We are a start-up that equips works and town fire brigades, and two brigades will take our first machines into service this year.
They need a radio-controlled tracked firefighting robot with a water boom, for places where a crew can't stand.

1. Volume is 10 a year. Nothing in the first machines may wait for long-lead tooling. This is a middle-priced product: cost matters, but after reliability.
2. Ready for transport, without its hose, it is at most 2.3 m long, 1.1 m wide and 1.5 m high, and weighs at most 1,100 kg. A crane with a spreader frame lifts it.
3. It drives at 2 km/h or more on the level against 500 N of hose drag, climbs 10° ramps in short runs, and clears rubble 100 mm high between its tracks.
4. It takes the brigades' 65 mm instantaneous hose coupling and their jet-and-fog nozzle (G 1 1/2 thread, 33 mm outlet). The operator changes the spray pattern remotely.
5. The supply is rated at 12 bar, with 2,257 N of nozzle reaction. The boom must bear that. We want the full 12 bar at every boom position.
6. The jet must never tip the machine, even if software fails or the supply pressure surges.
7. It can fire level from at least 2 m up. With a level boom the nozzle reaches at least 1 m beyond the machine's front. From its lowest position it can aim 45° upward.
8. It drives for an hour without refilling or recharging. Its energy store can be exchanged without lifting off the boom.
9. The operator has control and a live picture at 400 m. A stop button on the machine cuts every drive and the water.
10. It works in thick smoke, spray, soot and grit. Brigade workshops must be able to replace wearing parts with ordinary tools.

---

**The jet against the weight**

The jet pushes back at boom height, so the machine wants to tip over its rear track wheels. With the boom raised, a level jet leaves 2.40 m up: 2,257 N × 2.40 m = 5.4 kN m. At 910 kg I estimate 3.9 kN m of righting moment. Just balancing 12 bar would take 910 × 5.4 / 3.9 = 1,260 kg, which is over the mass limit. Pressure must therefore depend on boom position.

**Choosing the layout**

| Question | Chosen | Alternative, and why it loses |
|---|---|---|
| Aiming sideways | Turn on the tracks | A slewing ring needs a 12 bar water swivel and turning oil lines |
| Height | Scissor lift under the boom | A boom pivoted at the folded height fires level from only 1.25 m |
| Reach | Telescope, 1 m stroke | A fixed boom of equal reach is 3.0 m long with its valve and coupling |
| Energy | Batteries | An engine needs clean air, and this machine works in smoke |
| Tipping guard | Spring-piloted water valve | A software limit alone fails need 6 |

**Tracks that pull a hose**

Each track has a 750 W, 1,900 rpm motor, a 15:1 worm gearbox and a 15-to-26-tooth chain. That gives 73 rpm. Nine teeth at 60 mm pitch advance 540 mm a turn, so the speed is 2.4 km/h.

- Rated: 78 N m / 0.086 m × 2 = 1.8 kN. Hose drag plus rolling resistance at a tenth of the weight needs 1.4 kN.
- Peak: 230 N m a track gives 5.3 kN. A 10° ramp with the hose needs 1.55 + 0.89 + 0.50 = 2.9 kN.
- Holding: the 8 N m brakes hold 8 × 15 × 26/15 = 208 N m a track, or 4.8 kN together. The strongest permitted jet pushes with 2.1 kN.

The sprocket sits high at the front, so the track meets rubble on a slope. The lowest beams between the tracks are 130 mm up. Rollers and idlers run on sealed bearings behind steel shields with a 1 mm gap. The sprocket is bolted to its hub, so a worn one comes off without drawing the key.

**Lift, tilt and telescope**

One 2 kW, 140 bar power pack serves three cylinders.

| Axis | Needs | Has |
|---|---|---|
| Lift, 63 mm bore | 8.5 kN for the boom load over the first 1.5° (114 kg × 9.81 × 84 mm rise / 11 mm stroke), plus the arms | 44 kN |
| Tilt, 50 mm bore | About 1.5 kN m, boom level and extended | 27.5 kN × 124 mm = 3.4 kN m at its shortest lever |
| Telescope, 40/25 mm | 2.3 kN of jet, plus weight and friction | 10.7 kN pulling, 17.6 kN pushing |

The rear feet are pinned and the front feet roll in channels. The boom pivot rises from 1.08 to 2.23 m. Folded, the linkage is near its toggle, so the upper arms settle on steel pads instead of hanging on the pins.

The arms are 100 × 50 × 4 tube. At full lift and rated reaction, each upper arm sees at most (0.56 + 0.88) kN × 0.64 m + 0.75 kN m = 1.7 kN m at its middle pivot. Through the boss hole that is about 65 MPa. The pivots are 25 mm ground axles in self-lubricating bushes. Selected washers take up the ±3 mm of the welded frames.

The inner boom is 80 × 80 × 5 tube on acetal pads. Even with its whole estimated 33 kg and the 15 kg payload at the tip, it sees at most 48 × 9.81 × 1.46 m + 2,257 N × 0.078 m = 860 N m, or 26 MPa. At full stroke the pad centres are only 200 mm apart. Their vertical play lets the nozzle move by some 15 to 20 mm. I accept that for a short folded boom.

**Water that limits itself**

A fixed 54 mm tube and a polished 45 mm tube telescope through a gland. At 12 bar the fixed tube's hoop stress is 1.2 × 50 / (2 × 2) = 15 MPa.

The inlet valve is worked by the water and stays shut without power. One spring pilot holds 6 bar: 1,130 N × 2.40 m = 2.7 kN m against 3.9. A second allows 11 bar, but its solenoid is fed only by a switch that the folded arm covers: 2,069 N × 1.25 m = 2.6 kN m against an estimated 3.5. Software has no part in either limit. The controller watches angles, stroke and pressure as a second guard.

Dragged by its coupling, the hose would add 500 N × 2.40 m = 1.2 kN m with the boom raised: 3.9 kN m in all, the whole righting moment. A strap therefore ties it to an eye under the tub's rear edge, 0.15 m up, where its pull adds only 0.08 kN m. The crew leaves slack above the strap for the 1.15 m of lift.

A small gearmotor turns the nozzle's pattern sleeve through 18 and 60 teeth. Its pinion is 24 mm wide, because the sleeve moves 12 mm forward as it turns.

**Power, leads and hoses**

Six 12 V, 100 Ah batteries make three fused 24 V strings. At 70% usable, 210 Ah / 102 A gives two hours of driving. They stand in a drawer that slides out rearward. Horns on the drawer keep it from tipping. A fan and two deck vents of 40 cm² each carry off heat and charging gas.

Oil hoses for tilt and telescope run inside the arms, with port blocks at the front knuckle and the head, so one length can be changed alone. The nozzle motor's spiral cord stretches inside a guide tube. The boom's leads meet in a sealed junction box.

**Making ten a year**

Only the plastic side box needs a form of its own, a simple one for hot bending. Plates get cut outlines, holes and straight bends; tubes get square or mitred cuts; bearing seats are turned.

| Pieces | Material | Process |
|---|---|---|
| Tub, covers, deck pan, drawer | Mild steel S235 | Laser, press brake, weld |
| Arms, links, inner boom | Structural steel S355 | Saw, drill, weld |
| Boom channel and roof, cylinder lugs, track plates, hose eye | S355 | Laser; boom sheets bent |
| Rollers, drive shafts, sprocket hubs | Steel C45 | Turn; mill or broach keyways |
| Scissor axles and cylinder pins | 42CrMo4 | Face, tap, harden, grind |
| Water tubes, inlet, gland | Stainless steel 304 | Saw, turn, weld |
| Sliding pads, drawer runners | Acetal | Mill or saw |
| Side box over the radio | Polycarbonate, which lets radio through | Rout, hot bend |

Motors, gearboxes, chains, tracks, bearings, cylinders, valves, cameras and electrics are bought, except the control board.

**Assembly and service**

Weld and paint the chassis, then fit running gear, drives, power pack and equipment tray. Bolt on the deck, lower the pinned scissor, then fit the boom and tilt cylinder. The battery drawer, skin and cameras follow. The drawer later comes out after removing the rear plate and four gate bolts and pulling the plugs, with a pallet truck beneath it. Two stop screws halt it after 450 mm and come out last.

**Check against the brief**

The model below still lacks the three switches named under 6, the picture link's rated range named under 9 and the filter named under 10, which must go in before its release.

1. Volume: suits the processes. Delivery dates are to be confirmed; cost is not costed.
2. Met: 2.03 × 0.99 × 1.33 m, 910 kg, four lifting loops. If two bear it all, their 14 mm legs see 910 × 9.81 / 2 / 308 mm² = 14.5 MPa; bows and welds need their own sums before the first lift.
3. Speed and clearance met: 2.4 km/h, 130 mm. Pull and ramp are met by calculation, to be tested.
4. Met: the 65 mm coupling and the G 1 1/2 thread are there, and the pattern is motor-driven.
5. Strength met by calculation for upper arms, inner boom and fixed tube: 65, 26 and 15 MPa, against yield points of 355 MPa for S355 and about 200 MPa for 304. The other arms, links, outer boom, pins, lugs and welds are still to be worked out. Full pressure is **missed**: 11 bar folded, 6 bar otherwise, both before the sliding tube's loss. Question to the buyer: is that enough, or may it weigh some 1,260 × 1.4 = 1,760 kg? That weight would also need stronger track drives: 1.73 + 0.50 = 2.2 kN of pull, against 1.8 kN rated.
6. Met by calculation on level ground with the hose strapped to its eye: while it drags, the factors are 3.9 / 2.78 = 1.4 raised and 3.5 / 2.68 = 1.3 folded; to be tested with rising pressure and surges. A forgotten strap leaves no margin with the boom raised, so the crew must check it before the boom goes up. That check can fail too, so this stays open: a switch at the eye must feed the water solenoids only while the strap is hooked in. A fold switch stuck on would allow 11 bar with the boom raised, 2,069 N × 2.40 m = 5.0 kN m against 3.9, so it needs a second one in series. **Missed** on ramps: facing up a 10° slope, the weight moves back towards the idlers and can use up all of that margin, so only the software guard remains. A tilt switch must cut both water solenoids without software; steeper ramps then allow no jet. Its angle is to be worked out from the centre of gravity's height, folded and raised, and from how far the machine climbs while the valve shuts.
7. Met: level jet from 2.40 m; reach 1.15 m folded and 1.5 m raised; 58° upward when folded.
8. Exchange met. Two hours is calculated, to be tested.
9. Stop met by the circuit: it drops the power contactors, closes the brakes and shuts the water. The camera's two small motors would stay live with its picture, so its feed passes through a second contact of the stop button. The thermal camera under 10 has no motors and is fed separately, so it keeps a picture during a stop. The control radio is rated at 500 m. The picture has its own link, whose range isn't stated: one rated for at least 400 m must be specified. Control and picture are to be tested among buildings.
10. Seals and service are provided for, but the fan draws in unfiltered air. It needs a filter that workshops can change, with the airflow checked again; endurance is then to be tested. The camera in the globe can't see through thick smoke, and the acrylic blocks heat radiation. A fixed thermal camera therefore stands outside the globe, on the tread plate. It looks only ahead, and driving by it is to be tested in smoke.

Other trade-offs remain. A pivot turn on dry paving may need about 140 N m a track, so it is short-time duty. The tracks have no encoders, so the operator drives by sight. The sliding tube's 41 mm bore costs pressure, which must be measured.

design.py (build123d, millimetres) builds the pieces and their assembly, and ends with product, the parts list, where each made piece names the folder of its shop programs. Its other words: bodies: what moves as one, the first standing still; joins: how the copies of a body hold; joints: a tree, each at 0 in the pose drawn; loops: pins that close a linkage; couples: gears, screws, belts and cables; rolls: how it runs on the floor; cables: drawn only; order: each copy with the way it comes from, and how far; show: about six seconds of the product at work; along: threaded on before the wire is fixed; yearly: how many are made in a year; spec: the ratings, loads, sizes and flows of such a product; drives: what moves each axis; tools: tool points with their payload. Part 1 of 7:

FILE: design.py
"""MyBOT-X: a tracked firefighting robot with a scissor lift and a telescopic water boom.

It drives toward +y; its rear plate lies at y = 0. Of a pair of copies, the first is on its left (-x).
"""

import math

from build123d import *


def sin(angle):
    return math.sin(math.radians(angle))


def cos(angle):
    return math.cos(math.radians(angle))


def tan(angle):
    return math.tan(math.radians(angle))


def screw_frame(x, y):
    """Ten screws round a rectangle."""
    return [(x[0] + (x[1] - x[0]) * k / 3, edge) for k in range(4) for edge in y] + [(edge, sum(y) / 2) for edge in x]


X, Y, Z = Vector(1, 0, 0), Vector(0, 1, 0), Vector(0, 0, 1)
SIDES = (-1, 1)

# ---- Pose
LIFT, LIFT_LOW, LIFT_HIGH = 21.5, 4.5, 29  # slope of the outer arms
BOOM_SLOPE = -9
TILT_LOW, TILT_HIGH = -2, 66  # boom against the upper arms
EXTENSION, TELESCOPE_STROKE = 900, 1000

# ---- Threads, ISO 261 coarse, and clearance holes, ISO 273 medium
PITCH = {3: 0.5, 4: 0.7, 5: 0.8, 6: 1, 8: 1.25, 10: 1.5, 12: 1.75}
CLEAR = {3: 3.4, 4: 4.5, 5: 5.5, 6: 6.6, 8: 9, 10: 11, 12: 13.5}
LEAD_IN = 0.5
RIVET_HOLE = {4: 6, 5: 7, 6: 9, 8: 11}  # rivet nuts, where a wall is thinner than its screw
PANEL_THREAD, PANEL_HOLE = 18, 18.5  # M18 x 1 barrels of sensors, lamp and plug
GASKET_T, GASKET_GAP, TAPE_W = 3, 2, 20  # closed-cell foam, free and squeezed

# ---- Tracks; pairs are (y, z)
TRACK_X, TRACK_W, TRACK_PITCH = 400, 180, 60
BELT_T, TREAD_H, GUIDE_H = 15, 12, 18
GUIDE_GAP, GUIDE_W = 24, 12
BELT_Z = BELT_T + TREAD_H
SPROCKET, SPROCKET_R, SPROCKET_TEETH, SPROCKET_T = (1180, 285), 78.5, 9, 20
IDLER_R, IDLER_T, IDLER_HUB_D, IDLER_SPOKES = 125, 20, 60, 6
IDLER = (270, BELT_Z + IDLER_R)
WHEEL_R, WHEEL_W, WHEEL_CORE_D = 75, 30, 130
WHEEL = (985, BELT_Z + WHEEL_R)
ROLLER_R, ROLLER_W, ROLLER_YS, TOP_ROLLER_Y = 45, 90, (465, 655, 785), 745
BEARING_BORE, BEARING_D, BEARING_W = 20, 47, 14  # 6204 2RS C3, since both rings are pressed
JOURNAL_D, SEAT_D = BEARING_BORE + 0.01, BEARING_D - 0.02  # k6 and N7
WHEEL_BEARING_W, WHEEL_SHOULDER, WHEEL_SEAT_D = 20.6, 2, BEARING_D - 0.03  # double-row 3204 in a P7 seat
CIRCLIP_T, CIRCLIP_GROOVE = 1.75, (49.5, 1.85)  # DIN 472 for a bore of 47
CIRCLIP_Z = WHEEL_SHOULDER + WHEEL_BEARING_W
AXLE_COLLAR_D, SPACER_T, AXLE_THREAD_L = 26, 5, 23
SHIELD_D, SHIELD_GAP = 56, 1  # a disc covers each bearing of the rollers and idlers, and leaves grit only this gap
ROLLER_GROOVE = (2 * (ROLLER_R - GUIDE_H - 1), GUIDE_GAP / 2 + GUIDE_W + 2)  # diameter and half width
FRAME_GAP, FRAME_T = 100, 8
FRAME_IN, FRAME_OUT = TRACK_X - FRAME_GAP / 2 - FRAME_T, TRACK_X + FRAME_GAP / 2 + FRAME_T
BACKBONE_Y, BACKBONE_Z, BACKBONE_H, BACKBONE_BOLT_YS = (430, 1040), 155, 50, (560, 880)
TENSION_TRAVEL, TENSION_BLOCK, TENSION_LUG_Y, TENSION_LUG_T, TENSION_OFFSET = 40, (36, 30, 20), 333, 12, 12

# ---- Track drives
SHAFT_D, SHAFT_COLLAR_D, SHAFT_X, SHAFT_THREAD_L, SHAFT_WASHER_T = 35, 44, (176.5, 429.5), 24, 6
KEY_W, KEY_H, KEY_DEPTH, KEYWAY_ABOVE, KEY_LENGTHS = 10, 8, 5, 3.3, (40, 56)  # DIN 6885; at the peak of 230 N m their flanks bear 110 and 78 MPa
HUB_D, HUB_L, HUB_FLANGE, HUB_PCD, HUB_BOLT_COUNT = 55, 60, (108, 12), 86, 6  # of the sprocket
FLANGE_D, FLANGE_PCD, FLANGE_T, FLANGE_H, COLLAR_D, COLLAR_SCREW_Z = 135, 110, 9, 36.5, 47.8, 31.5  # UCFC207
FLANGE_PILOT, COLLAR_BACK, FLANGE_WASHER_T = (90, 8), 6.4, 2.5
DRIVE_PLATE, DRIVE_PLATE_T = 150, 15
CHAIN_PITCH, CHAIN_TEETH, CHAIN_CENTRES, CHAIN_X, CHAIN_LINKS = 15.875, (15, 26), 200.5, 181, 46  # 10B-1
WORM_RATIO, WORM_OFFSET = 15, 63
GEARBOX = Vector(100, SPROCKET[0] - CHAIN_CENTRES, SPROCKET[1])
GEARBOX_FOOT, GEARBOX_FOOT_T, GEARBOX_FLANGE = 76, 12, 95
GEARBOX_BOLTS = [(x, y) for x in (-64, 64) for y in (-70, 45)]
MOTOR_PCD, MOTOR_FLANGE_D, MOTOR_D, MOTOR_L = 130, 160, 108, 190  # IEC 71 B5

# ---- Hull
HULL_X, HULL_TOP, HULL_FRONT = 380, 654, 1290
RAKE, KNUCKLE_Z, WAIST_Z, WAIST_X, WAIST_FRONT = 5.5, 440, 312, 279, 1262
NOSE_ANGLE, NOSE_X = 35, 175
NOSE_Y = HULL_FRONT + (HULL_X - NOSE_X) * tan(NOSE_ANGLE)
CHIN_Y = NOSE_Y - (HULL_X - WAIST_X) * sin(NOSE_ANGLE) - (HULL_FRONT - WAIST_FRONT) * cos(NOSE_ANGLE)
CHIN_X = WAIST_X - (CHIN_Y - WAIST_FRONT) / tan(NOSE_ANGLE)
CHIN_REAR, CHIN_BOTTOM = 1215, 280
SKIN_T, COVER_T, COVER_LIP = 3, 2, 25
SEAM_Y, FRAME_X = SKIN_T + GASKET_GAP, HULL_X - COVER_T - GASKET_GAP  # where the frame meets the seals of rear plate and covers
TUB_X, TUB_Z, TUB_T, TUB_FRONT = WAIST_X - COVER_T, 190, 4, 1258
FLOOR_Z = TUB_Z + TUB_T
TUB_REAR = SEAM_Y + TUB_T  # the tail gate closes against its edges
GEARBOX_PAD_T = GEARBOX.Z - GEARBOX_FOOT - FLOOR_Z
BEAM, BEAM_YS = 60, (550, 830)
POST, POST_X, FRAME_YS = 40, 248, (94, 810, 1210)
REAR_POST, REAR_POST_Y, REAR_POST_Z = (6, 70), 100, 256  # flat, so that the batteries pass between the two and the drawer under them
PAN_Z, PAN_T = 622, 3
BEARER_Z, FRONT_POST_Z = PAN_Z - POST, 365
COVER_SCREW_YS, COVER_SCREW_Z = [60 + 225 * k for k in range(6)], 640
LIP_SCREW_DROP, CHIN_SCREW_Y, CLIP_SCREW = 16, 1243, (239, 421)  # below the waist; on the chin's side; (x, z) on its cheek
LEDGE, STRAP_W = (8, 60), 30  # under the covers' lips, and behind their front seams
LATCH_YS, LATCH_Z, LATCH_SIZE, LATCH_BOLT_X, LATCH_HOLE = (506, 982), 592, (110, 74), 360, 12
LATCH_SCREWS = [(y, z) for y in (-48, 48) for z in (-24, 24)]
NOSE_SCREW_X = 130
ISOLATOR, STOP_BUTTON, HULL_PLUG = (40, 585), (40, 495), (70, 0.7)  # the plug: y, and its share of the way up the slope
SWITCH_THREADS, SWITCH_OPENINGS = (38, 22), (50, 44)  # of isolator and stop button, and the cover's holes round them
ISOLATOR_FLAT = 17.5  # from its axis; it keeps the switch from turning in its hole
SWITCH_PLATE_Y, SWITCH_PLATE_Z, SWITCH_PLATE_T = (8, FRAME_YS[0] + POST / 2), (462, 620), 4
SIDE_BOX_Y, SIDE_BOX_Z, SIDE_BOX_DEPTH, SIDE_BOX_EAR = (130, 400), (485, 632), 110, 22
SIDE_BOX_SCREWS = [(y, z) for y in (SIDE_BOX_Y[0] - SIDE_BOX_EAR / 2, SIDE_BOX_Y[1] + SIDE_BOX_EAR / 2) for z in (510, 600)]
SIDE_BOX_OUTLET = (430, 170)
RECEIVER, RECEIVER_PITCH = (250, 582), 200
REAR_BOTTOM, REAR_SCREWS = 240, [(s * x, z) for s in SIDES for x, z in ((245, 262), (320, COVER_SCREW_Z))]
WINDOW_X, WINDOW_Z, PANEL_DEPTH, PANE_LAP, PANE_T, PANE_PLUG_D = (-150, 300), (450, 612), 36, 18, 5, 60
PANE_SCREWS = screw_frame((WINDOW_X[0] - 10, WINDOW_X[1] + 10), (WINDOW_Z[0] - 10, WINDOW_Z[1] + 10))
METER, PILOT, CHARGE_SOCKET = (225, 565), (-20, 570), (-112, 500)  # (x, z)
AERIAL_BOX_X, AERIAL_BOX_Z, AERIAL_BOX_DEPTH, AERIAL_X = (-280, -190), (318, 630), 40, -212
REAR_SENSOR = (200, 222)
SHELF_Z, SHELF_H, SHELF_X, SHELF_REAR, SHELF_CORNER, SHELF_FRONT = 431, 76, 320, 1310, 1615, 1700
SHELF_NOSE_X = SHELF_X - (SHELF_FRONT - SHELF_CORNER) / tan(NOSE_ANGLE)
SHELF_BOLTS = [(x, 402) for x in (-114, -38, 38, 114)]
WING_SCREW_XS, WING_SCREW_Y = (215, 300), 1328
WING_BAR = (20, 5)  # under those screws
RIB_X, RIB_FOOT, RIB_GROMMET = 128, 292, (1480, 386)
CHIN_GROMMET, PROBE = (0, 362), (80, 340)
FAN, FAN_SIZE, FAN_PITCH = (-72, 335), (92, 25), 82.5  # behind the chin, under the shelf
FAN_SLOT_W, FAN_SLOT_PITCH, FAN_SLOTS = 8, 11, (68, 84, 84, 84, 84, 84, 68)  # 43 cm2
GLOBE_Y, GLOBE_R, GLOBE_NECK_D, RING_D, RING_H, RING_SEAT, RING_PCD = 1570, 122, 176, 210, 30, 22, 193
GLOBE_SCREW_Z = RING_H - RING_SEAT / 2
CAMERA_H, CAMERA_SCREW_X = 125, 35
GROMMET_HOLE, ARM_INLET_D, RAIL_INLET_D, DRAIN_HOLE, BOOM_INLET_D = 30, 24, 13, 24, 16
BILGE_VALVES = [(-85, 45), (0, 1150)]  # in the floor of the battery bay and of the motor bay

# ---- Deck
DECK_Z, RAIL_W, RAIL_H, SILL_H = 655, 40, 80, 30
RAIL_Z, DECK_TOP, RAIL_IN = DECK_Z + RAIL_H / 2, DECK_Z + RAIL_H, HULL_X - RAIL_W
SILL_X = FRAME_X - RAIL_W / 2
REAR_RAIL_TOP, REAR_RAIL_Y, CROSS_RAIL_Y = DECK_Z + 50, 17, 1248
REAR_RAIL_H = 40  # the slot under the rail is the deck's overflow, and lies lower than the vents' pipes
DECK_FOOT = (40, 60, 12)  # blocks on the sills, bolted through the bearers
DECK_SCREW_X = FRAME_X - RAIL_W - DECK_FOOT[0] / 2
DECK_SCREWS = [(s * DECK_SCREW_X, y) for y in FRAME_YS for s in SIDES]
WELL_X, WELL_Y, WELL_Z, WELL_GROMMET_Z = 73, (116, 400), 540, 576
PAN_GROMMET = (130, 200)
VENT, VENT_BORE, VENT_PCD = (125, 560), 72, 90  # over the batteries; each has the 40 cm2 that EN 62485-2 asks for them on charge
FOLD_SWITCH_Y, FOLD_SWITCH_H = 400, 60  # under the right outer arm, which comes within 5 of it when the lift is folded
DRAIN_Y, DRAIN_Z, DRAIN_OUTLET = 150, 562, (235, 890)  # from the well's side through the tub's floor
HATCH_Y, HATCH_OPENING, HATCH_LAP = 1010, (536, 324), 22  # over motors, chains and oil filler
HATCH_SCREWS = screw_frame(*([middle + s * (size + HATCH_LAP) / 2 for s in SIDES] for middle, size in zip((0, HATCH_Y), HATCH_OPENING)))
LOOP_D, LOOP_R, LOOP_YS, LOOP_Z = 14, 30, (36, 1241), (665, 815)
LOOP_LEG = LOOP_Z[1] - LOOP_Z[0] - LOOP_R - LOOP_D / 2
TREAD_T, TREAD_GROOVE, TREAD_PITCH = 5, (6, 1), 60
TREAD_SCREWS = [(-300, CROSS_RAIL_Y + 2), (300, CROSS_RAIL_Y + 2), (-150, 1410), (150, 1410)]
THERMAL_CAMERA, THERMAL_GLAND = (0, 1340), (-25, 18)  # on the tread plate; the place and length of the gland under it
LAMP, LAMP_BRACKET_T = Vector(358, 1378, 668), 5
LAMP_LEAD, LAMP_GROMMET = 75, (240, 1292)
PIVOT_BOLT_YS, FOOT_RAIL_Y, FOOT_RAIL_BOLT_YS = (115, 155), (925, 1225), (965, 1182)
FOOT_RAIL_FLANGE, FOOT_RAIL_STOCK, FOOT_RAIL_T, FOOT_RAIL_GAP = 45, 8, 6, 66  # UPN 80, its tapered flanges and root radii milled parallel
FOOT_RAIL_W = 40  # the flanges' tips are milled back, so that the folded outer arms pass them
PIVOT_BLOCK_T, RAIL_SLEEVE_D, RAIL_SLEEVE_L = 25, 20, 42

# ---- Scissor; lengths along an arm, pairs (along, above)
REAR_PIVOT, FOOT_Z = (75, 715), RAIL_Z
ARM_W, ARM_H, ARM_WALL, ARM_END = 50, 100, 4, 50
OUTER_X, INNER_X = 270, 211
TO_CENTRE, TO_KNUCKLE, FOOT_LEG, REAR_LEG, TO_MIDDLE, LINK_LENGTH = 635, 1140, 480, 620, 510, 612
HEEL, LINK_END, UPPER_END = 31, 40, 1210
BOOM_PIVOT, HEAD_TUBE, EAR_W, EAR_TOP = (-1146, 124), (-1159, 8), 80, 168
PIN_D, PIN_PLAY, BOSS_D, BOSS_HOLE, BUSH_D, BUSH_L, BUSH_FLANGE = 25, 0.06, 40, 40.2, 32, 47.5, 2.5
BUSH_PRESS, BUSH_SHRINK = 0.05, 0.05  # the bore closes by the second as the bush is pressed in
THRUST_T, THRUST_PLAY = 4, 0.5  # a washer at each end of each pivot, chosen from 1 to 7 in steps of 0.5, takes up the +/-3 of the welded frames
RAIL_PLAY = 4  # at each end of the rear and foot axles, for the +/-3 of the welded deck
FOOT_GROOVE, FOOT_LAND, FOOT_CIRCLIP_T = (23.9, 1.3), 2.5, 1.2  # DIN 471 for a shaft of 25
PIVOT_SCREW_L = 16  # set screws in the pivot blocks lock the rear axle
CROSS_TUBE_D, TORQUE_TUBE_D, INNER_SPAN = 45, 60, 2 * INNER_X - ARM_W
CAP_T, CAP_PLUG, CAP_SCREW_X, HOSE_Z, LEAD_HOLE, FITTING_THREAD = 12, 16, 12, 30, (13, 38), 14
AXLE_CAP_T, END_PLATE_T, FITTING_L, ELBOW_X, ELBOW_Z = 8, 3, 34, 32, 18
FITTING_STUD, FITTING_BORE = 12, 6  # ISO 9974 stud, size 8L
OUTER_FACE, INNER_FACE = OUTER_X + ARM_W / 2 + 1, INNER_X + ARM_W / 2 + 1  # ends of the bosses
LUG_T, LUG_X, EYE_W = 12, 37, 60
LIFT_BASE, LIFT_EYE, CROSS_BOX = (125, -135), (-125, 137), (78, 0)
TILT_BASE, TILT_EYE = (-1071, -51), (435, -75)
SADDLE_Y, SADDLE_T = (335, 500), 15  # carries the tilt lugs from cradle beam to cradle beam
ARM_INLET_YS = (100, 150)
REST_TOP, REST_BAR_T, REST_POST_D = 132, 8, 20
REST_PAD = (25, 40, 3)  # on each inner arm, over the rear knuckle; the folded upper arms settle on them
CAP_THREAD_L, PIVOT_TUBE_BORE = 21, 30
HEAD_PLATE, HEAD_PLATE_SIZE = (-1155, -39), (100, 6)
ARM_SENSOR, BOOM_SENSOR_Y, HULL_SENSOR = (120, 38), 35, (160, 720)  # inclinometers on the head plate, under the boom and on the tray
FOOT_AXLE_END = RAIL_IN - FOOT_RAIL_T - RAIL_PLAY
FOOT_ROLLER_X = FOOT_AXLE_END - FOOT_LAND - FOOT_GROOVE[1] - BUSH_FLANGE - 0.2
PIVOT_TUBE_X = INNER_X - ARM_W / 2 - 1 - THRUST_PLAY - THRUST_T - BUSH_FLANGE
FOOT_ROLLER_D = FOOT_RAIL_GAP - 1

# ---- Boom; y from its pivot, z above it; the inner boom's sizes are those when retracted
BOOM_W, BOOM_T, BOOM_Y, BOOM_Z, BOOM_SEAM, BOOM_HIP = 119, 4, (-45, 1360), (32, 202), 132, 29
CRADLE_Y = (-40, 500)
CRADLE_X = (BOOM_W + ARM_W) / 2
SLIDER, SLIDER_T, SLIDER_Z, SLIDER_Y = 80, 5, 84, (60, 1500)
PAD_T, PAD_L, PAD_LIP, PAD_PLAY, SHOE_SINK, SHOE_RAIL = 13, 90, 28, 0.5, (11, 4), (20, 8)
SHIM, PAD_SLOT = (PAD_L, 70, 2), SLIDER + 1.6  # shims set the side play; the slot takes the tube's upper limit and its paint
PAD_H = BOOM_SEAM - BOOM_Z[0] - BOOM_T - 2 * PAD_PLAY
SHOE_SECTION = [(0, -PAD_H / 2), (PAD_T - 4, -PAD_H / 2), (PAD_T, 4 - PAD_H / 2), (PAD_T, PAD_H / 2 - 4), (PAD_T - 4, PAD_H / 2), (0, PAD_H / 2)]
SHOE_Y, MOUTH_Y = SLIDER_Y[0] + PAD_L / 2, BOOM_Y[1] - 55
PAD_SCREWS = [(y, z) for y in (-30, 30) for z in (-24, 24)]
TELESCOPE_PIN_D, TELESCOPE_PIN_Y = 20, 1400
HOME_NOSE = (18, 6)  # diameter and length of the home switch's sensing face, which points at the tip pin's bolt
WATER_Z, BACK_T = 162, 8
FIXED_TUBE_D, SLIDING_TUBE_D, WATER_WALL = 54, 45, 2
GLAND_Y, GLAND_D, SEAL_D, GLAND_THREAD, SLIDING_TUBE_Y = 1170, 70, 55, 62, (90, 1540)
INLET_BORE, OUTLET_BORE, INLET_PCD = 63.5, 33, 90
INLET_THREAD, NOZZLE_THREAD, PIPE_PITCH = 75.184, 47.803, 2.309  # G 2 1/2 and G 1 1/2
BRACKET_SCREWS, HOLDER_YS, HOLDER_T, BRACKET_TOP = [(1402, 109), (1505, 109)], (1445, 1500), 6, 194
MOTOR_BOX_FRONT, MOTOR_BOX_Z, NOZZLE_MOTOR_PCD = 1668, (22, 110), 28
NOZZLE_MOTOR_D, NOZZLE_MOTOR_L, NOZZLE_MOTOR_GLAND = 42, 120, 12
MOTOR_LID_Y, LID_BAR, LID_BAR_Y, LID_SCREW_PITCH = 1432, (12, 170), 1565, 130  # the lid's rear face; the square bars that it is screwed to
LID_BAR_X = SLIDER / 2 - SKIN_T - LID_BAR[0] / 2
MOTOR_LID_SCREWS = [(s * LID_BAR_X, LID_BAR_Y + e * LID_SCREW_PITCH / 2) for s in SIDES for e in SIDES]
MODULE, PINION_TEETH, GEAR_TEETH, GEAR_W, GEAR_Y, SLEEVE_D = 2, 18, 60, 10, 1674, 62
SLEEVE_TURN, SLEEVE_TRAVEL = 120, 12  # from fog to jet the sleeve screws forward past the baffle
PINION_W = GEAR_W + SLEEVE_TRAVEL + 2  # the gear slides along it
BACKLASH, PINION_HUB, GEAR_HUB = 0.15, (20, PINION_W + 12), (80, GEAR_W + 12)  # a hub's diameter, and where it ends
PINION_BORE, GEAR_BORE = 8.02, SLEEVE_D + 0.1
STROKE_SENSOR_Y, STROKE_SENSOR_SIZE, WIRE_Z = 1300, (46, 84, 46), 27  # its wire ends on the motor lid: 84 of its 1250 are out with the boom in, 1084 at full stroke
LEAD_EXIT = (1240, 152)  # where the leads of home switch and stroke sensor leave the boom's right side
JUNCTION_Y, JUNCTION_SIZE, JUNCTION_SCREWS = 200, (100, 160, 62), [(x, y) for x in (-34, 34) for y in (-68, 68)]  # between the cradle beams
JUNCTION_GLANDS, JUNCTION_GLAND_L = [(20 * k, z) for z in (16, 44) for k in range(2, -3, -1)], 18  # two rows on its rear end, each from the robot's left
BRACKET_WINDOW = (44, 50, 1410)  # width, length and middle
BACK_HOLES = [(s * 44, 108) for s in SIDES]  # (x, z): the sensing hose on the left, two leads on the right
PORT_BLOCK, PORT_BLOCK_END, TELESCOPE_PORT_X = ((-26, 26), (13, 32)), -58, 14  # the telescope's valve and ports come out through the back plate
PORT_BLOCK_Z = SLIDER_Z - sum(PORT_BLOCK[1]) / 2
CORD_GUIDE, CORD_GUIDE_Y, CORD_TUBE, CORD_SHOE = (16, 1), (30, 1490), (8, 1), (13.5, 20)  # diameter and wall of the tubes, diameter and length of the shoe
CORD_X, CORD_Z = SLIDER_T + (CORD_GUIDE[0] - SLIDER) / 2 + 1.5, SLIDER_Z - SLIDER_T + (SLIDER - CORD_GUIDE[0]) / 2  # under the inner boom's top, clear of the screws in its left wall
CORD_TUBE_END = CORD_GUIDE_Y[0] + TELESCOPE_STROKE + 60  # so much of it is still in the guide at full stroke
INLET_END, HOSE_WASHER_T, HOSE_WASHER_GAP = 42, 3, 2.4
WATER_VALVE_D, WATER_VALVE_END, WATER_VALVE_SOCKET, COUPLING_L = 112, 140, 22, 60
PLUNGER_SEAT, PLUNGER_STROKE = (56, 50), 14  # the seat's diameter and place
WATER_PILOT, PILOT_BLOCK = (58, 70), ((-54, 54), (-80, -40), (60, 92))  # (x, z) of the pilots' faces, and the block under the valve
SOLENOID, SOLENOID_SIZE, PRESSURE_PORT, SENSE_PORT_L = (36, -63), (30, 36), (-62, 76), 12  # (x, y) on that block's rear; (y, z) on its right side
PILOT_STUB, SOLENOID_STUB = (36, 6), (14, 10)  # diameter and length of their threads
TAP_Y, TAP_COLLAR, TAP_ELBOW = 215, (70, 20), (7.5, 18)  # the pressure is taken six bores behind the seat, where the flow has settled; the elbow's height and reach
HOOD_L = 125

# ---- Batteries, power pack and equipment tray; (x, y)
BATTERY, TERMINAL_Y, TERMINAL_H = (172, 330, 214), 130, 6
BATTERY_PLAY, BATTERY_SPACER = 4, (6, 10)  # the gap all round each case takes its +/-2; width and height of the foam webs that fill it
RUNNER, RUNNER_Y, RUNNER_SCREW_YS, RUNNER_SINK = (30, 6), (12, 782), (40, 400, 754), 0.5
DRAWER_Z, DRAWER_T, DRAWER_H, DRAWER_BAR, DRAWER_Y = FLOOR_Z + RUNNER[1], 3, 50, 20, 431
BATTERY_XS, BATTERY_YS = [k * (BATTERY[0] + BATTERY_PLAY) for k in (-1, 0, 1)], [DRAWER_Y + s * (BATTERY[1] + BATTERY_PLAY) / 2 for s in SIDES]
DRAWER_X = BATTERY_XS[2] + BATTERY[0] / 2 + BATTERY_PLAY + DRAWER_T
DRAWER_BAR_YS = [y + s * ((BATTERY[1] + DRAWER_BAR) / 2 + BATTERY_PLAY) for y, s in zip(BATTERY_YS, SIDES)]
GATE_X, GATE_Z, GATE_BAR, GATE_SLOT = TUB_X - 2, (166, WAIST_Z - 6), 20, (16, 12)
GATE_BOLTS = [(x, TUB_Z - GATE_BAR / 2) for x in (-240, -80, 80, 240)]  # (x, z)
HOSE_EYE, HOSE_EYE_D, HOSE_EYE_T = (22, 149), (34, 16), 12  # (y, z), between the forks of a pallet truck; outside and hole
KICKER_X, KICKER_W, HORN, HORN_GAP, DRAWER_TRAVEL = 240, 30, (24, 15), 6, 450  # the horn's width at its top, and its thickness
DRAWER_STOP_Y = DRAWER_BAR_YS[1] - HORN[1] / 2 - DRAWER_TRAVEL - 5
BATTERY_Z = DRAWER_Z + DRAWER_T
BATTERY_TOP, CLAMP, CLAMP_ROD_L = BATTERY_Z + BATTERY[2], (30, 15), 235
CLAMP_RODS = [(s * BATTERY_XS[2] / 2, y) for y in DRAWER_BAR_YS for s in SIDES]
STRING_FUSE_L, BATTERY_PLUG, BATTERY_PLUG_Y, PLUG_SCREWS = 70, (184, 60, 34), 42, [(46, -12), (46, 12)]
PACK, PACK_SHELF_Z, PACK_SHELF_W, MOUNT_H = Vector(0, 1100, 516), 404, 160, 20
PACK_MOUNTS = [(x, y) for x in (-20, 200) for y in (-45, 45)]
PACK_SCREWS = [(PACK.Y + y, 379) for y in (-50, 50)]
PACK_SHIM = (PACK_SHELF_W, 26, 3)  # one on each side, chosen from 1 to 5 to suit tub and shelf as bent and painted
TRAY_X, TRAY_Z, TRAY_T, TRAY_BAR_T = 222, 465, 5, 12
KICKER_Y, KICKER_Z = (FRAME_YS[0] + POST / 2, FRAME_YS[1] - POST / 2), TRAY_Z - TRAY_T - TRAY_BAR_T
TRAY_BOLTS = [(s * 190, y) for y in FRAME_YS[:2] for s in SIDES]
CONTROLLERS, CONVERTER, VIDEO_LINK = [(-145, 220), (145, 220)], (0, 165), (0, 290)
FUSE, BRANCH_FUSE, CONTACTORS, MINUS_BUS = (-150, 350), (-150, 480), [(-150, 410), (-150, 550)], (-150, 612)
MANIFOLD, VALVE_PITCH = (0, 715), 50
CONTROL_BOX, CONTROL_BOX_SIZE = (80, 480), (240, 150, 70)
UNIT_SCREWS = {"controller": [(x, y) for x in (-50, 50) for y in (-92, 92)], "small": [(-42, 0), (42, 0)], "box": [(x, y) for x in (-90, 90) for y in (-83, 83)], "manifold": [(x, y) for x in (-43, 43) for y in (-69, 69)]}
LID_SCREWS = [(x, y) for x in (-112, 112) for y in (-67, 67)]
VALVE_SCREWS = [(x, s * y) for x, y in ((-20.25, 15.5), (20.25, 16.25)) for s in SIDES]  # ISO 4401 size 03
MANIFOLD_H, VALVE_H, PORT_X, PORT_Z = 64, 46, 49, 35
# A and B of one valve feed one cylinder: (side, row, height) for lift, telescope and tilt
LIFT_PORTS, TELESCOPE_PORTS, TILT_PORTS = [(s, -1, PORT_Z) for s in SIDES], *([(s, row, z) for z in (20, 46)] for s, row in ((-1, 0), (1, 1)))
FUSE_H, CONTACTOR_H, BUS_H, STUD_H = 56, 68, 22, 16
BUS_STUDS, BRANCH_STUDS = [(x, 0) for x in (-24, -8, 8, 24)], [(-18, -20), (-22, 20), (0, 20), (22, 20)]
CONTROLLER_STUDS, STUD_PAIR = [(x, 66) for x in (-39, -13, 13, 39)], [(-18, 0), (18, 0)]
PACK_FOOT = PACK_SHELF_Z + MOUNT_H - PACK.Z
BOARD, BOARD_T, BOARD_Z, BOARD_HOLE_D, BOARD_HOLES = (216, 100), 1.6, 15, 3.2, [(x, y) for x in (-95, 0, 95) for y in (-30, 30)]
PLUG_XS = {-1: [-98, -85, -72, -57, -38, -17, 2, 25, 46, 58, 70, 83, 98], 1: [-98, -86, -74, -60, -45, -30, -16, -4, 12, 26, 38, 52, 67, 82, 96]}  # on the board's rear and front edge, one for each lead
PLUG_Z = BOARD_Z + BOARD_T + 3.5

# ---- Hollow sections, EN 10219: width, height, wall; round tubes: diameter, wall
BACKBONE_TUBE, BEAM_TUBE, POST_TUBE, CLAMP_TUBE = (FRAME_GAP, BACKBONE_H, 5), (BEAM, BEAM, 5), (POST, POST, 4), (*CLAMP, 2)
RAIL_TUBE, REAR_RAIL_TUBE, SILL_TUBE = (RAIL_W, RAIL_H, 4), (RAIL_W, REAR_RAIL_H, 4), (RAIL_W, SILL_H, 3)
ARM_TUBE, EAR_TUBE, CROSS_TUBE, TORQUE_TUBE, REAR_TUBE = (ARM_W, ARM_H, ARM_WALL), (ARM_W, EAR_W, ARM_WALL), (CROSS_TUBE_D, 2), (TORQUE_TUBE_D, 6), (TORQUE_TUBE_D, 12)
# Mitred rails: outside length, and the angles by which the frame turns at their ends
SIDE_RAIL, CORNER_RAIL, FRONT_RAIL = (HULL_FRONT, (0, 90 - NOSE_ANGLE)), ((HULL_X - NOSE_X) / cos(NOSE_ANGLE), (90 - NOSE_ANGLE, NOSE_ANGLE)), (2 * NOSE_X, (NOSE_ANGLE, NOSE_ANGLE))


# ---- Places worked out from the sizes
def knuckle_z(y):
    return KNUCKLE_Z + y * tan(RAKE)


def waist_z(y):
    return WAIST_Z + y * tan(RAKE)


def sill_corners(grow=0):
    """The two right-hand corners of the nose, on the outside of the sills."""
    side, nose = HULL_X - FRAME_X - grow, SKIN_T + GASKET_GAP - grow
    return [(HULL_X - side, HULL_FRONT + (side * sin(NOSE_ANGLE) - nose) / cos(NOSE_ANGLE)), (NOSE_X - nose * tan(NOSE_ANGLE / 2), NOSE_Y - nose)]


def meet(*planes):
    """The point that three planes share; each lies an inset behind a point along a normal."""
    (a, p), (b, q), (c, r) = ((normal, normal.dot(point) - inset) for point, normal, inset in planes)
    return (b.cross(c) * p + c.cross(a) * q + a.cross(b) * r) / a.dot(b.cross(c))


def spot(frame, y, z=0, x=0):
    return (frame * Pos(x, y, z)).position


def sided(s, vector):
    """A point or a direction of the right side, on side s."""
    return Vector(s * vector.X, vector.Y, vector.Z)


def heading(a, b):
    return math.degrees(math.atan2(b.Z - a.Z, b.Y - a.Y))


def scissor(lift):
    """Frames of the outer, inner and upper arms and of the short links, each with y forward along it."""
    outer = Pos(0, *REAR_PIVOT) * Rot(lift, 0, 0)
    centre, front = spot(outer, TO_CENTRE), spot(outer, TO_KNUCKLE)
    inner = Pos(centre) * Rot(-math.degrees(math.asin((centre.Z - FOOT_Z) / FOOT_LEG)), 0, 0)
    rear = spot(inner, -REAR_LEG)
    span = (front - rear).length
    link = Pos(rear) * Rot(heading(rear, front) + math.degrees(math.acos((LINK_LENGTH**2 + span**2 - TO_MIDDLE**2) / (2 * LINK_LENGTH * span))), 0, 0)
    return outer, inner, Pos(front) * Rot(heading(spot(link, LINK_LENGTH), front), 0, 0), link


def lift_length(lift):
    outer, inner = scissor(lift)[:2]
    return (spot(inner, *LIFT_EYE) - spot(outer, *LIFT_BASE)).length


def tilt_length(tilt):
    return (spot(Pos(0, *BOOM_PIVOT) * Rot(tilt, 0, 0), *TILT_EYE) - Vector(0, *TILT_BASE)).length


def tangents(circles):
    """Outward direction of each straight run of a belt round circles (x, y, radius) that are listed anticlockwise."""
    return [math.degrees(math.atan2(b[1] - a[1], b[0] - a[0]) - math.acos((a[2] - b[2]) / math.dist(a[:2], b[:2]))) for a, b in zip(circles, circles[1:] + circles[:1])]


def rim(circle, angle, grow=0):
    return (circle[0] + (circle[2] + grow) * cos(angle), circle[1] + (circle[2] + grow) * sin(angle))


def circle_of(pcd, count=4, first=45):
    return [rim((0, 0, pcd / 2), first + 360 * k / count) for k in range(count)]


OUTER, INNER, UPPER, LINK = scissor(LIFT)
BOOM = Pos(spot(UPPER, *BOOM_PIVOT)) * Rot(BOOM_SLOPE, 0, 0)
SLIDE = BOOM * Pos(0, EXTENSION, 0)
TILT = BOOM_SLOPE - heading(spot(UPPER, -TO_MIDDLE), spot(UPPER, 0))
BELT = [(*SPROCKET, SPROCKET_R), (*IDLER, IDLER_R), (*WHEEL, WHEEL_R)]
TOP_RUN = tangents(BELT)[0]
TOP_ROLLER = (TOP_ROLLER_Y, IDLER[1] + (IDLER_R - ROLLER_R - (TOP_ROLLER_Y - IDLER[0]) * cos(TOP_RUN)) / sin(TOP_RUN))
ROLLERS = [*((y, BELT_Z + ROLLER_R) for y in ROLLER_YS), TOP_ROLLER]
CHAIN_R = [teeth * CHAIN_PITCH / (2 * math.pi) for teeth in CHAIN_TEETH]
HUB_BOLTS = circle_of(HUB_PCD, HUB_BOLT_COUNT, 0)
FAN_SCREWS, VENT_SCREWS = circle_of(FAN_PITCH / cos(45)), circle_of(VENT_PCD, 3, 90)
NOSE_Z, CHIN_Z = knuckle_z(HULL_FRONT), waist_z(WAIST_FRONT)
SLOPE_NORMAL = Vector(KNUCKLE_Z - WAIST_Z, (HULL_X - WAIST_X) * tan(RAKE), WAIST_X - HULL_X).normalized()
NOSE_NORMAL = Vector(sin(NOSE_ANGLE), cos(NOSE_ANGLE), 0)
NOSE_SLOPE_NORMAL = Z.cross(NOSE_NORMAL).cross(Vector(HULL_X - WAIST_X, HULL_FRONT - WAIST_FRONT, NOSE_Z - CHIN_Z)).normalized()
CLIP_POINT = Vector(CLIP_SCREW[0], WAIST_FRONT + (WAIST_X - CLIP_SCREW[0]) * tan(NOSE_ANGLE), CLIP_SCREW[1])
SILL_CORNER, SILL_NOSE = sill_corners()
SIDE_SILL, REAR_SILL = (SILL_CORNER[1] - SEAM_Y, (90, 90 - NOSE_ANGLE)), (2 * FRAME_X, (90, 90))
CORNER_SILL, NOSE_SILL = (math.dist(SILL_CORNER, SILL_NOSE), CORNER_RAIL[1]), (2 * SILL_NOSE[0], FRONT_RAIL[1])
PLUG_POINT = Vector(WAIST_X + (HULL_X - WAIST_X) * HULL_PLUG[1], HULL_PLUG[0], waist_z(HULL_PLUG[0]) + (KNUCKLE_Z - WAIST_Z) * HULL_PLUG[1])
FRONT_SENSORS = [(Vector(s * (SHELF_X + SHELF_NOSE_X) / 2, (SHELF_CORNER + SHELF_FRONT) / 2, SHELF_Z - SHELF_H / 2 - 4), Vector(s * sin(NOSE_ANGLE), cos(NOSE_ANGLE), 0)) for s in SIDES]
TRAY_SCREWS = [(x + dx, y + dy) for kind, units in (("controller", CONTROLLERS), ("small", [CONVERTER, VIDEO_LINK, FUSE, BRANCH_FUSE, *CONTACTORS, MINUS_BUS, HULL_SENSOR]), ("box", [CONTROL_BOX]), ("manifold", [MANIFOLD])) for x, y in units for dx, dy in UNIT_SCREWS[kind]]

# Cylinders: bore, outside, rod, closed and open length between the pins
LIFT_CYLINDER = (63, 73, 35, lift_length(LIFT_LOW), lift_length(LIFT_HIGH))
TILT_CYLINDER = (50, 60, 28, tilt_length(TILT_LOW), tilt_length(TILT_HIGH))
TELESCOPE_CYLINDER = (40, 50, 25, TELESCOPE_PIN_Y, TELESCOPE_PIN_Y + TELESCOPE_STROKE)


# ---- Features
def at(point, way):
    """A place whose z points along way."""
    return Location(Plane(Vector(point), z_dir=Vector(way)))


def outline(points, radius=0, plane=Plane.XY):
    """A polygon with rounded corners; a third number is a corner's own radius."""
    with BuildSketch(plane) as sketch:
        Polygon(*[point[:2] for point in points], align=None)
        for x, y, r in ((*point, radius)[:3] for point in points):
            if r:
                fillet(sketch.vertices().sort_by_distance((x, y, 0))[0], r)
    return sketch.sketch


def oblong(width, height, radius=0, centre=(0, 0), plane=Plane.XY):
    return outline([(centre[0] + i * width / 2, centre[1] + j * height / 2) for i, j in ((-1, -1), (1, -1), (1, 1), (-1, 1))], radius, plane)


def wrapped(circles, grow=0, plane=Plane.XY):
    """The outline of a band stretched round circles (x, y, radius)."""
    runs = tangents(circles)
    with BuildSketch(plane) as sketch:
        with BuildLine():
            for k, circle in enumerate(circles):
                wrap = (runs[k] - runs[k - 1]) % 360
                ThreePointArc(*(rim(circle, runs[k] - wrap * share, grow) for share in (1, 0.5, 0)))
                Line(rim(circle, runs[k], grow), rim(circles[(k + 1) % len(circles)], runs[k], grow))
        make_face()
    return sketch.sketch


def stations(circles, grow, count, shift=0):
    """Evenly spaced places along that band, x outward, counted from the front of the first circle."""
    runs, legs = tangents(circles), []
    for k, circle in enumerate(circles):
        wrap, after = (runs[k] - runs[k - 1]) % 360, circles[(k + 1) % len(circles)]
        legs += [(math.radians(wrap) * (circle[2] + grow), circle, runs[k] - wrap, wrap), (math.dist(rim(circle, runs[k]), rim(after, runs[k])), circle, runs[k], 0)]
    total, found = sum(leg[0] for leg in legs), []
    for k in range(count):
        gone = (math.radians(-runs[-1] % 360) * (circles[0][2] + grow) + (k + shift) * total / count) % total
        for length, circle, angle, wrap in legs:
            if 0 <= gone < length:
                angle += wrap * gone / length
                found.append(Pos(*rim(circle, angle, grow)) * Rot(0, 0, angle) * Pos(0, 0 if wrap else gone))
            gone -= length
    return found


def lathe(half_section, mode=Mode.ADD):
    """Revolves (diameter, z) points about z."""
    revolve(outline([(d / 2, z) for d, z in half_section], plane=Plane.XZ), Axis.Z, mode=mode)


def stepped(*steps, edge=LEAD_IN, inside=False):
    """(diameter, z) points of steps (diameter, from, to), with a chamfer at both ends."""
    points, way = [(d, z) for d, start, end in steps for z in (start, end)], 2 * edge if inside else -2 * edge
    (d0, z0), (d1, z1) = points[0], points[-1]
    return [(d0 + way, z0), (d0, z0 + edge), *points[1:-1], (d1, z1 - edge), (d1 + way, z1)] if edge else points


def turned(outside, bore=None):
    """A round body from its outside and its bore, both listed with z rising."""
    lathe(outside + (bore[::-1] if bore else [(0, outside[-1][1]), (0, outside[0][1])]))


def block(x, y, z, radius=0, mode=Mode.ADD):
    """A block between the pairs x, y and z, with its upright edges rounded."""
    extrude(oblong(x[1] - x[0], y[1] - y[0], radius, (sum(x) / 2, sum(y) / 2), Plane.XY.offset(z[0])), z[1] - z[0], mode=mode)


def pegs(d, points, way, length, mode=Mode.ADD):
    with Locations(*[at(point, way) for point in points]):
        Cylinder(d / 2, length, align=(Align.CENTER, Align.CENTER, Align.MIN), mode=mode)


def holes(d, points, way, depth):
    pegs(d, points, way, depth, Mode.SUBTRACT)


def through(d, points, thickness):
    """Holes through a plate that lies evenly about z = 0."""
    holes(d, [(x, y, -thickness / 2) for x, y in points], Z, thickness)


def tapped(d, points, way, depth):
    """Blind threads, drilled three pitches deeper."""
    holes(d, points, way, depth)
    holes(round(d - PITCH[d] + 0.01, 1), points, way, depth + 3 * PITCH[d])


def countersunk(d, points, way, depth, below=0):
    """Holes for ISO 10642 screws, whose heads lie flush or so far below."""
    holes(CLEAR[d], points, way, depth)
    with Locations(*[at(point, way) for point in points]):
        Cone(1.12 * d + below, d / 2, 0.62 * d + below, align=(Align.CENTER, Align.CENTER, Align.MIN), mode=Mode.SUBTRACT)


def hexagon(across_flats, z0, z1, mode=Mode.ADD):
    extrude(outline(circle_of(across_flats / cos(30), 6, 0), plane=Plane.XY.offset(z0)), z1 - z0, mode=mode)


def plate(sketch, thickness):
    extrude(sketch, thickness / 2, both=True)


def box_tube(width, height, wall, y0, y1):
    """Rectangular hollow section along y, EN 10219."""
    extrude(oblong(width, height, 2 * wall, plane=Plane.XZ.offset(-y1)), y1 - y0)
    extrude(oblong(width - 2 * wall, height - 2 * wall, wall, plane=Plane.XZ.offset(-y1)), y1 - y0, mode=Mode.SUBTRACT)


def saw_off(point, outward):
    split(bisect_by=Plane(point, z_dir=outward), keep=Keep.BOTTOM)


def folded(thickness, radius, inward, base, *flanges):
    """Bent sheet from the corners of its outside faces. The metal lies on the side inward of the base;
    each flange is (number of the face that it hangs on, corners), and its first two corners lie on the fold."""
    faces = [[Vector(corner) for corner in face] for face in (base, *(flange[1] for flange in flanges))]
    normal = (faces[0][1] - faces[0][0]).cross(faces[0][2] - faces[0][1]).normalized()
    inwards, folds = [normal if normal.dot(Vector(inward)) > 0 else -normal], []

    def away(face, point, axis):
        middle = sum(face, Vector()) / len(face) - point
        return (middle - axis * middle.dot(axis)).normalized()

    def trimmed(face, point, way, setback):
        kept, heights = [], [(corner - point).dot(way) - setback for corner in face]
        for a, b, p, q in zip(face, face[1:] + face[:1], heights, heights[1:] + heights[:1]):
            kept += [a] * (p > -1e-6) + [a + (b - a) * (p / (p - q or 1))] * (p * q < -1e-9)
        return kept

    for k, (parent, _) in enumerate(flanges, 1):
        point, axis = faces[k][0], (faces[k][1] - faces[k][0]).normalized()
        back, on = away(faces[parent], point, axis), away(faces[k], point, axis)
        inwards.append(axis.cross(on) * -inwards[parent].dot(axis.cross(back)))
        folds.append((parent, k, point, axis, back, on))
    bends = []
    for parent, k, point, axis, back, on in folds:
        angle, convex = 180 - back.get_angle(on), on.dot(inwards[parent]) > 0
        setback = (radius + thickness * convex) * tan(angle / 2)
        faces[parent], faces[k] = trimmed(faces[parent], point, back, setback), trimmed(faces[k], point, on, setback)
        bends.append((angle, setback, inwards[parent] * (radius + thickness if convex else -radius)))
    for face, way in zip(faces, inwards):
        add(Solid.extrude(Face(Wire.make_polygon(face)), way * thickness))
    for (parent, k, point, axis, back, on), (angle, setback, to_centre) in zip(folds, bends):
        ends = [[(corner - point).dot(axis) for corner in faces[n] if abs((corner - point).dot(way) - setback) < 1e-4] for n, way in ((parent, back), (k, on))]
        a, b = (point + back * setback + axis * end for end in (max(map(min, ends)), min(map(max, ends))))
        section = Face(Wire.make_polygon([a, b, b + inwards[parent] * thickness, a + inwards[parent] * thickness]))
        add(Solid.revolve(section, angle, Axis(a + to_centre, (-back).cross(on))))


def wall(a, b, rise, gaps=(0, 0)):
    """Corners of a flange that stands on the edge a to b, short of its ends by the gaps."""
    a, b = Vector(a), Vector(b)
    a, b = a + (b - a).normalized() * gaps[0], b - (b - a).normalized() * gaps[1]
    return [a, b, b + rise, a + rise]


def pan(corners, rise, thickness):
    """A tray: its floor and a wall on each edge, with corners left open for a weld."""
    return [corners, *((0, wall(a, b, rise, (thickness + 0.2,) * 2)) for a, b in zip(corners, corners[1:] + corners[:1]))]


# ---- Running gear; plates are drawn in (y, z)
def make_track():
    links = round(wrapped(BELT, BELT_T / 2).wire().length / TRACK_PITCH)
    cores = stations(BELT, BELT_T / 2, links, 0.5)
    with BuildSketch() as treads:
        with Locations(*cores):
            Polygon((0, -16), (BELT_Z, -9), (BELT_Z, 9), (0, 16), align=None)
        add(wrapped(BELT, BELT_Z), mode=Mode.INTERSECT)
    with BuildSketch() as guides:
        with Locations(*cores):
            Polygon((0, 16), (-GUIDE_H - BELT_T / 2, 6), (-GUIDE_H - BELT_T / 2, -6), (0, -16), align=None)
    with BuildPart() as track:
        plate(wrapped(BELT, BELT_T), TRACK_W)
        extrude(wrapped(BELT), TRACK_W, both=True, mode=Mode.SUBTRACT)
        for s in SIDES:
            extrude(Pos(0, 0, s * GUIDE_GAP / 2) * treads.sketch, s * ((TRACK_W - GUIDE_GAP) / 2 - 3))
            extrude(Pos(0, 0, s * GUIDE_GAP / 2) * guides.sketch, s * GUIDE_W)
        with Locations(*stations(BELT, BELT_T / 2, links)):
            Box(2 * BELT_T, 28, GUIDE_GAP - 1, mode=Mode.SUBTRACT)
    return track.part


def track_plate():
    top, fork = IDLER[1] + 30, IDLER[1] - 30
    nose = (*SPROCKET, 70)
    with BuildSketch() as shape:
        add(outline([(222, fork, 12), (395, fork, 20), (430, 52, 12), (1015, 52, 20), (*rim(nose, -48), 0), (*SPROCKET, 0), (*rim(nose, 100), 0), (1050, 322, 60), (800, 215, 12), (775, TOP_ROLLER[1] + 22, 15), (715, TOP_ROLLER[1] + 22, 15), (690, top, 12), (222, top, 12)]))
        with Locations(SPROCKET):
            Circle(nose[2])
        with Locations(IDLER):
            SlotCenterToCenter(TENSION_TRAVEL, CLEAR[10], mode=Mode.SUBTRACT)
    plate(shape.sketch, FRAME_T)
    through(CLEAR[10], ROLLERS, FRAME_T)
    through(BEARING_BORE + 0.2, [WHEEL], FRAME_T)


def make_inner_track_plate():
    with BuildPart() as side:
        track_plate()
        through(FLANGE_PILOT[0] + 0.4, [SPROCKET], FRAME_T)
        through(CLEAR[12], [(SPROCKET[0] + y, SPROCKET[1] + z) for y, z in circle_of(FLANGE_PCD)], FRAME_T)
    return side.part


def make_outer_track_plate():
    with BuildPart() as side:
        track_plate()
        through(CLEAR[8], [(y, BACKBONE_Z) for y in BACKBONE_BOLT_YS], FRAME_T)
    return side.part


def make_backbone():
    with BuildPart() as tube:
        box_tube(*BACKBONE_TUBE, *BACKBONE_Y)
        holes(RIVET_HOLE[8], [(FRAME_GAP / 2, y, 0) for y in BACKBONE_BOLT_YS], -X, 6)
    return tube.part


def make_tension_block():
    with BuildPart() as piece:
        plate(oblong(*TENSION_BLOCK[:2], 3), TENSION_BLOCK[2])
        through(CLEAR[10], [(0, 0)], TENSION_BLOCK[2])
    return piece.part


def make_tension_lug():
    with BuildPart() as lug:
        plate(outline([(-TENSION_OFFSET, -18), (14, -18, 6), (14, 18, 6), (-TENSION_OFFSET, 18)]), TENSION_LUG_T)
        through(10, [(0, 0)], TENSION_LUG_T)
    return lug.part


def bearing_bores():
    end, seat = ROLLER_W / 2, ROLLER_W / 2 - BEARING_W
    return stepped((SEAT_D, -end, -seat), (40, -seat, seat), (SEAT_D, seat, end), inside=True)

def make_roller():
    end, (waist, groove) = ROLLER_W / 2, ROLLER_GROOVE
    with BuildPart() as roller:
        turned(stepped((2 * ROLLER_R, -end, -groove), (waist, -groove, groove), (2 * ROLLER_R, groove, end), edge=1.5), bearing_bores())
    return roller.part


def make_idler_hub():
    with BuildPart() as hub:
        turned(stepped((IDLER_HUB_D, -ROLLER_W / 2, ROLLER_W / 2), edge=1), bearing_bores())
    return hub.part


def make_idler():
    with BuildSketch() as windows:
        Circle(IDLER_R - 20)
        Circle(IDLER_HUB_D / 2 + 18, mode=Mode.SUBTRACT)
        with PolarLocations(IDLER_R / 2, IDLER_SPOKES):
            Rectangle(IDLER_R, 20, mode=Mode.SUBTRACT)
        fillet(windows.vertices(), 10)
    with BuildPart() as idler:
        Cylinder(IDLER_R, IDLER_T)
        extrude(windows.sketch, IDLER_T, both=True, mode=Mode.SUBTRACT)
        through(IDLER_HUB_D + 0.3, [(0, 0)], IDLER_T)
    return idler.part


def fixed_axle(shoulder, end):
    with BuildPart() as axle:
        turned(stepped((JOURNAL_D, -end, -shoulder), (AXLE_COLLAR_D, -shoulder, shoulder), (JOURNAL_D, shoulder, end)))
        for s in SIDES:
            tapped(10, [Z * s * end], -Z * s, AXLE_THREAD_L)
    return axle.part


def make_roller_axle():
    return fixed_axle(ROLLER_W / 2 - BEARING_W, FRAME_GAP / 2)


def make_wheel_axle():
    return fixed_axle(FRAME_GAP / 2, FRAME_GAP / 2 + FRAME_T + SPACER_T + WHEEL_BEARING_W)


def make_bearing_spacer():
    with BuildPart() as spacer:
        turned(stepped((AXLE_COLLAR_D, 0, SPACER_T), edge=0.3), stepped((BEARING_BORE + 0.2, 0, SPACER_T), edge=0.3, inside=True))
    return spacer.part


def make_bearing_shield():
    """Its boss bears on the inner ring; its disc stands still, close in front of the seal and the roller's face."""
    with BuildPart() as shield:
        turned([(AXLE_COLLAR_D, 0), (AXLE_COLLAR_D, SHIELD_GAP), (SHIELD_D, SHIELD_GAP), (SHIELD_D, SPACER_T - LEAD_IN), (SHIELD_D - 2 * LEAD_IN, SPACER_T)], stepped((BEARING_BORE + 0.2, 0, SPACER_T), edge=0.3, inside=True))
    return shield.part


def make_road_wheel():
    """The bearing lies between a shoulder on the frame's side and a circlip."""
    groove, land, recess = CIRCLIP_GROOVE[0], CIRCLIP_Z + CIRCLIP_GROOVE[1], WHEEL_W - 1.5
    with BuildPart() as wheel:
        turned(stepped((WHEEL_CORE_D, 0, WHEEL_W), edge=1), stepped((41, 0, WHEEL_SHOULDER), (WHEEL_SEAT_D, WHEEL_SHOULDER, CIRCLIP_Z), (groove, CIRCLIP_Z, land), (BEARING_D + 0.1, land, recess), (72, recess, WHEEL_W), inside=True))
    return wheel.part


def make_circlip():
    with BuildPart() as clip:
        add(ring(CIRCLIP_GROOVE[0], 41, 0, CIRCLIP_T))
        pegs(6, [(19.5, s * 6.5, 0) for s in SIDES], Z, CIRCLIP_T)
        holes(2.5, [(20, s * 6.5, 0) for s in SIDES], Z, CIRCLIP_T)
        block((0, 30), (-4, 4), (0, CIRCLIP_T), mode=Mode.SUBTRACT)
    return clip.part


def make_tyre():
    with BuildPart() as tyre:
        turned(stepped((2 * WHEEL_R, 0, WHEEL_W), edge=2), stepped((WHEEL_CORE_D, 0, WHEEL_W), edge=0))
    return tyre.part


def keyed_bore(d, z0, z1, width=KEY_W, above=KEYWAY_ABOVE):
    """A bore with its keyway toward +x, DIN 6885."""
    holes(d, [Z * z0], Z, z1 - z0)
    block((0, d / 2 + above), (-width / 2, width / 2), (z0, z1), mode=Mode.SUBTRACT)


def make_sprocket():
    root = SPROCKET_R - 0.5
    with BuildSketch() as shape:
        Circle(root)
        with PolarLocations(0, SPROCKET_TEETH, 90):
            Polygon((root - 5, -12), (root + 3, -12), (root + 14, -6), (root + 14, 6), (root + 3, 12), (root - 5, 12), align=None)
    with BuildPart() as sprocket:
        plate(shape.sketch, SPROCKET_T)
        through(HUB_D + 0.3, [(0, 0)], SPROCKET_T)
        through(CLEAR[10], HUB_BOLTS, SPROCKET_T)
    return sprocket.part


def make_sprocket_hub():
    """The sprocket is bolted to its flange, so that a worn one is changed without drawing the key."""
    end, face, back = HUB_L / 2, -SPROCKET_T / 2, -SPROCKET_T / 2 - HUB_FLANGE[1]
    with BuildPart() as hub:
        turned(stepped((HUB_D, -end, back), (HUB_FLANGE[0], back, face), (HUB_D, face, end), edge=1), stepped((SHAFT_D, -end, end), inside=True))
        keyed_bore(SHAFT_D, -end, end)
        holes(10, [(x, y, face) for x, y in HUB_BOLTS], -Z, HUB_FLANGE[1])
    return hub.part


def make_drive_shaft():
    """z is the distance from the robot's middle."""
    collar = (FRAME_IN + COLLAR_BACK, TRACK_X - HUB_L / 2)
    with BuildPart() as shaft:
        turned(stepped((SHAFT_D - 0.02, SHAFT_X[0], collar[0]), (SHAFT_COLLAR_D, *collar), (SHAFT_D - 0.02, collar[1], SHAFT_X[1]), edge=1))
        for end, length, s in zip(SHAFT_X, KEY_LENGTHS, SIDES):
            with BuildSketch(Plane.YZ.offset(SHAFT_D / 2 - KEY_DEPTH)):
                with Locations((0, end)):
                    SlotCenterToCenter(2 * length, KEY_W, 90)
            extrude(amount=SHAFT_D, mode=Mode.SUBTRACT)
            tapped(12, [Z * end], -Z * s, SHAFT_THREAD_L)
    return shaft.part


def make_key(length):
    with BuildPart() as key:
        block((SHAFT_D / 2 - KEY_DEPTH, SHAFT_D / 2 - KEY_DEPTH + KEY_H), (-KEY_W / 2, KEY_W / 2), (0, length))
    return key.part


def make_shaft_washer():
    with BuildPart() as washer:
        Cylinder(24, SHAFT_WASHER_T)
        through(CLEAR[12], [(0, 0)], SHAFT_WASHER_T)
    return washer.part


def make_flange_bearing():
    d, pilot = FLANGE_PILOT
    with BuildPart() as housing:
        lathe([(48, -pilot), (d, -pilot), (d, 0), (FLANGE_D, 0), (FLANGE_D, FLANGE_T), (84, FLANGE_T), (82, 26), (48, 26)])
        holes(14, circle_of(FLANGE_PCD), Z, FLANGE_T)
    return housing.part
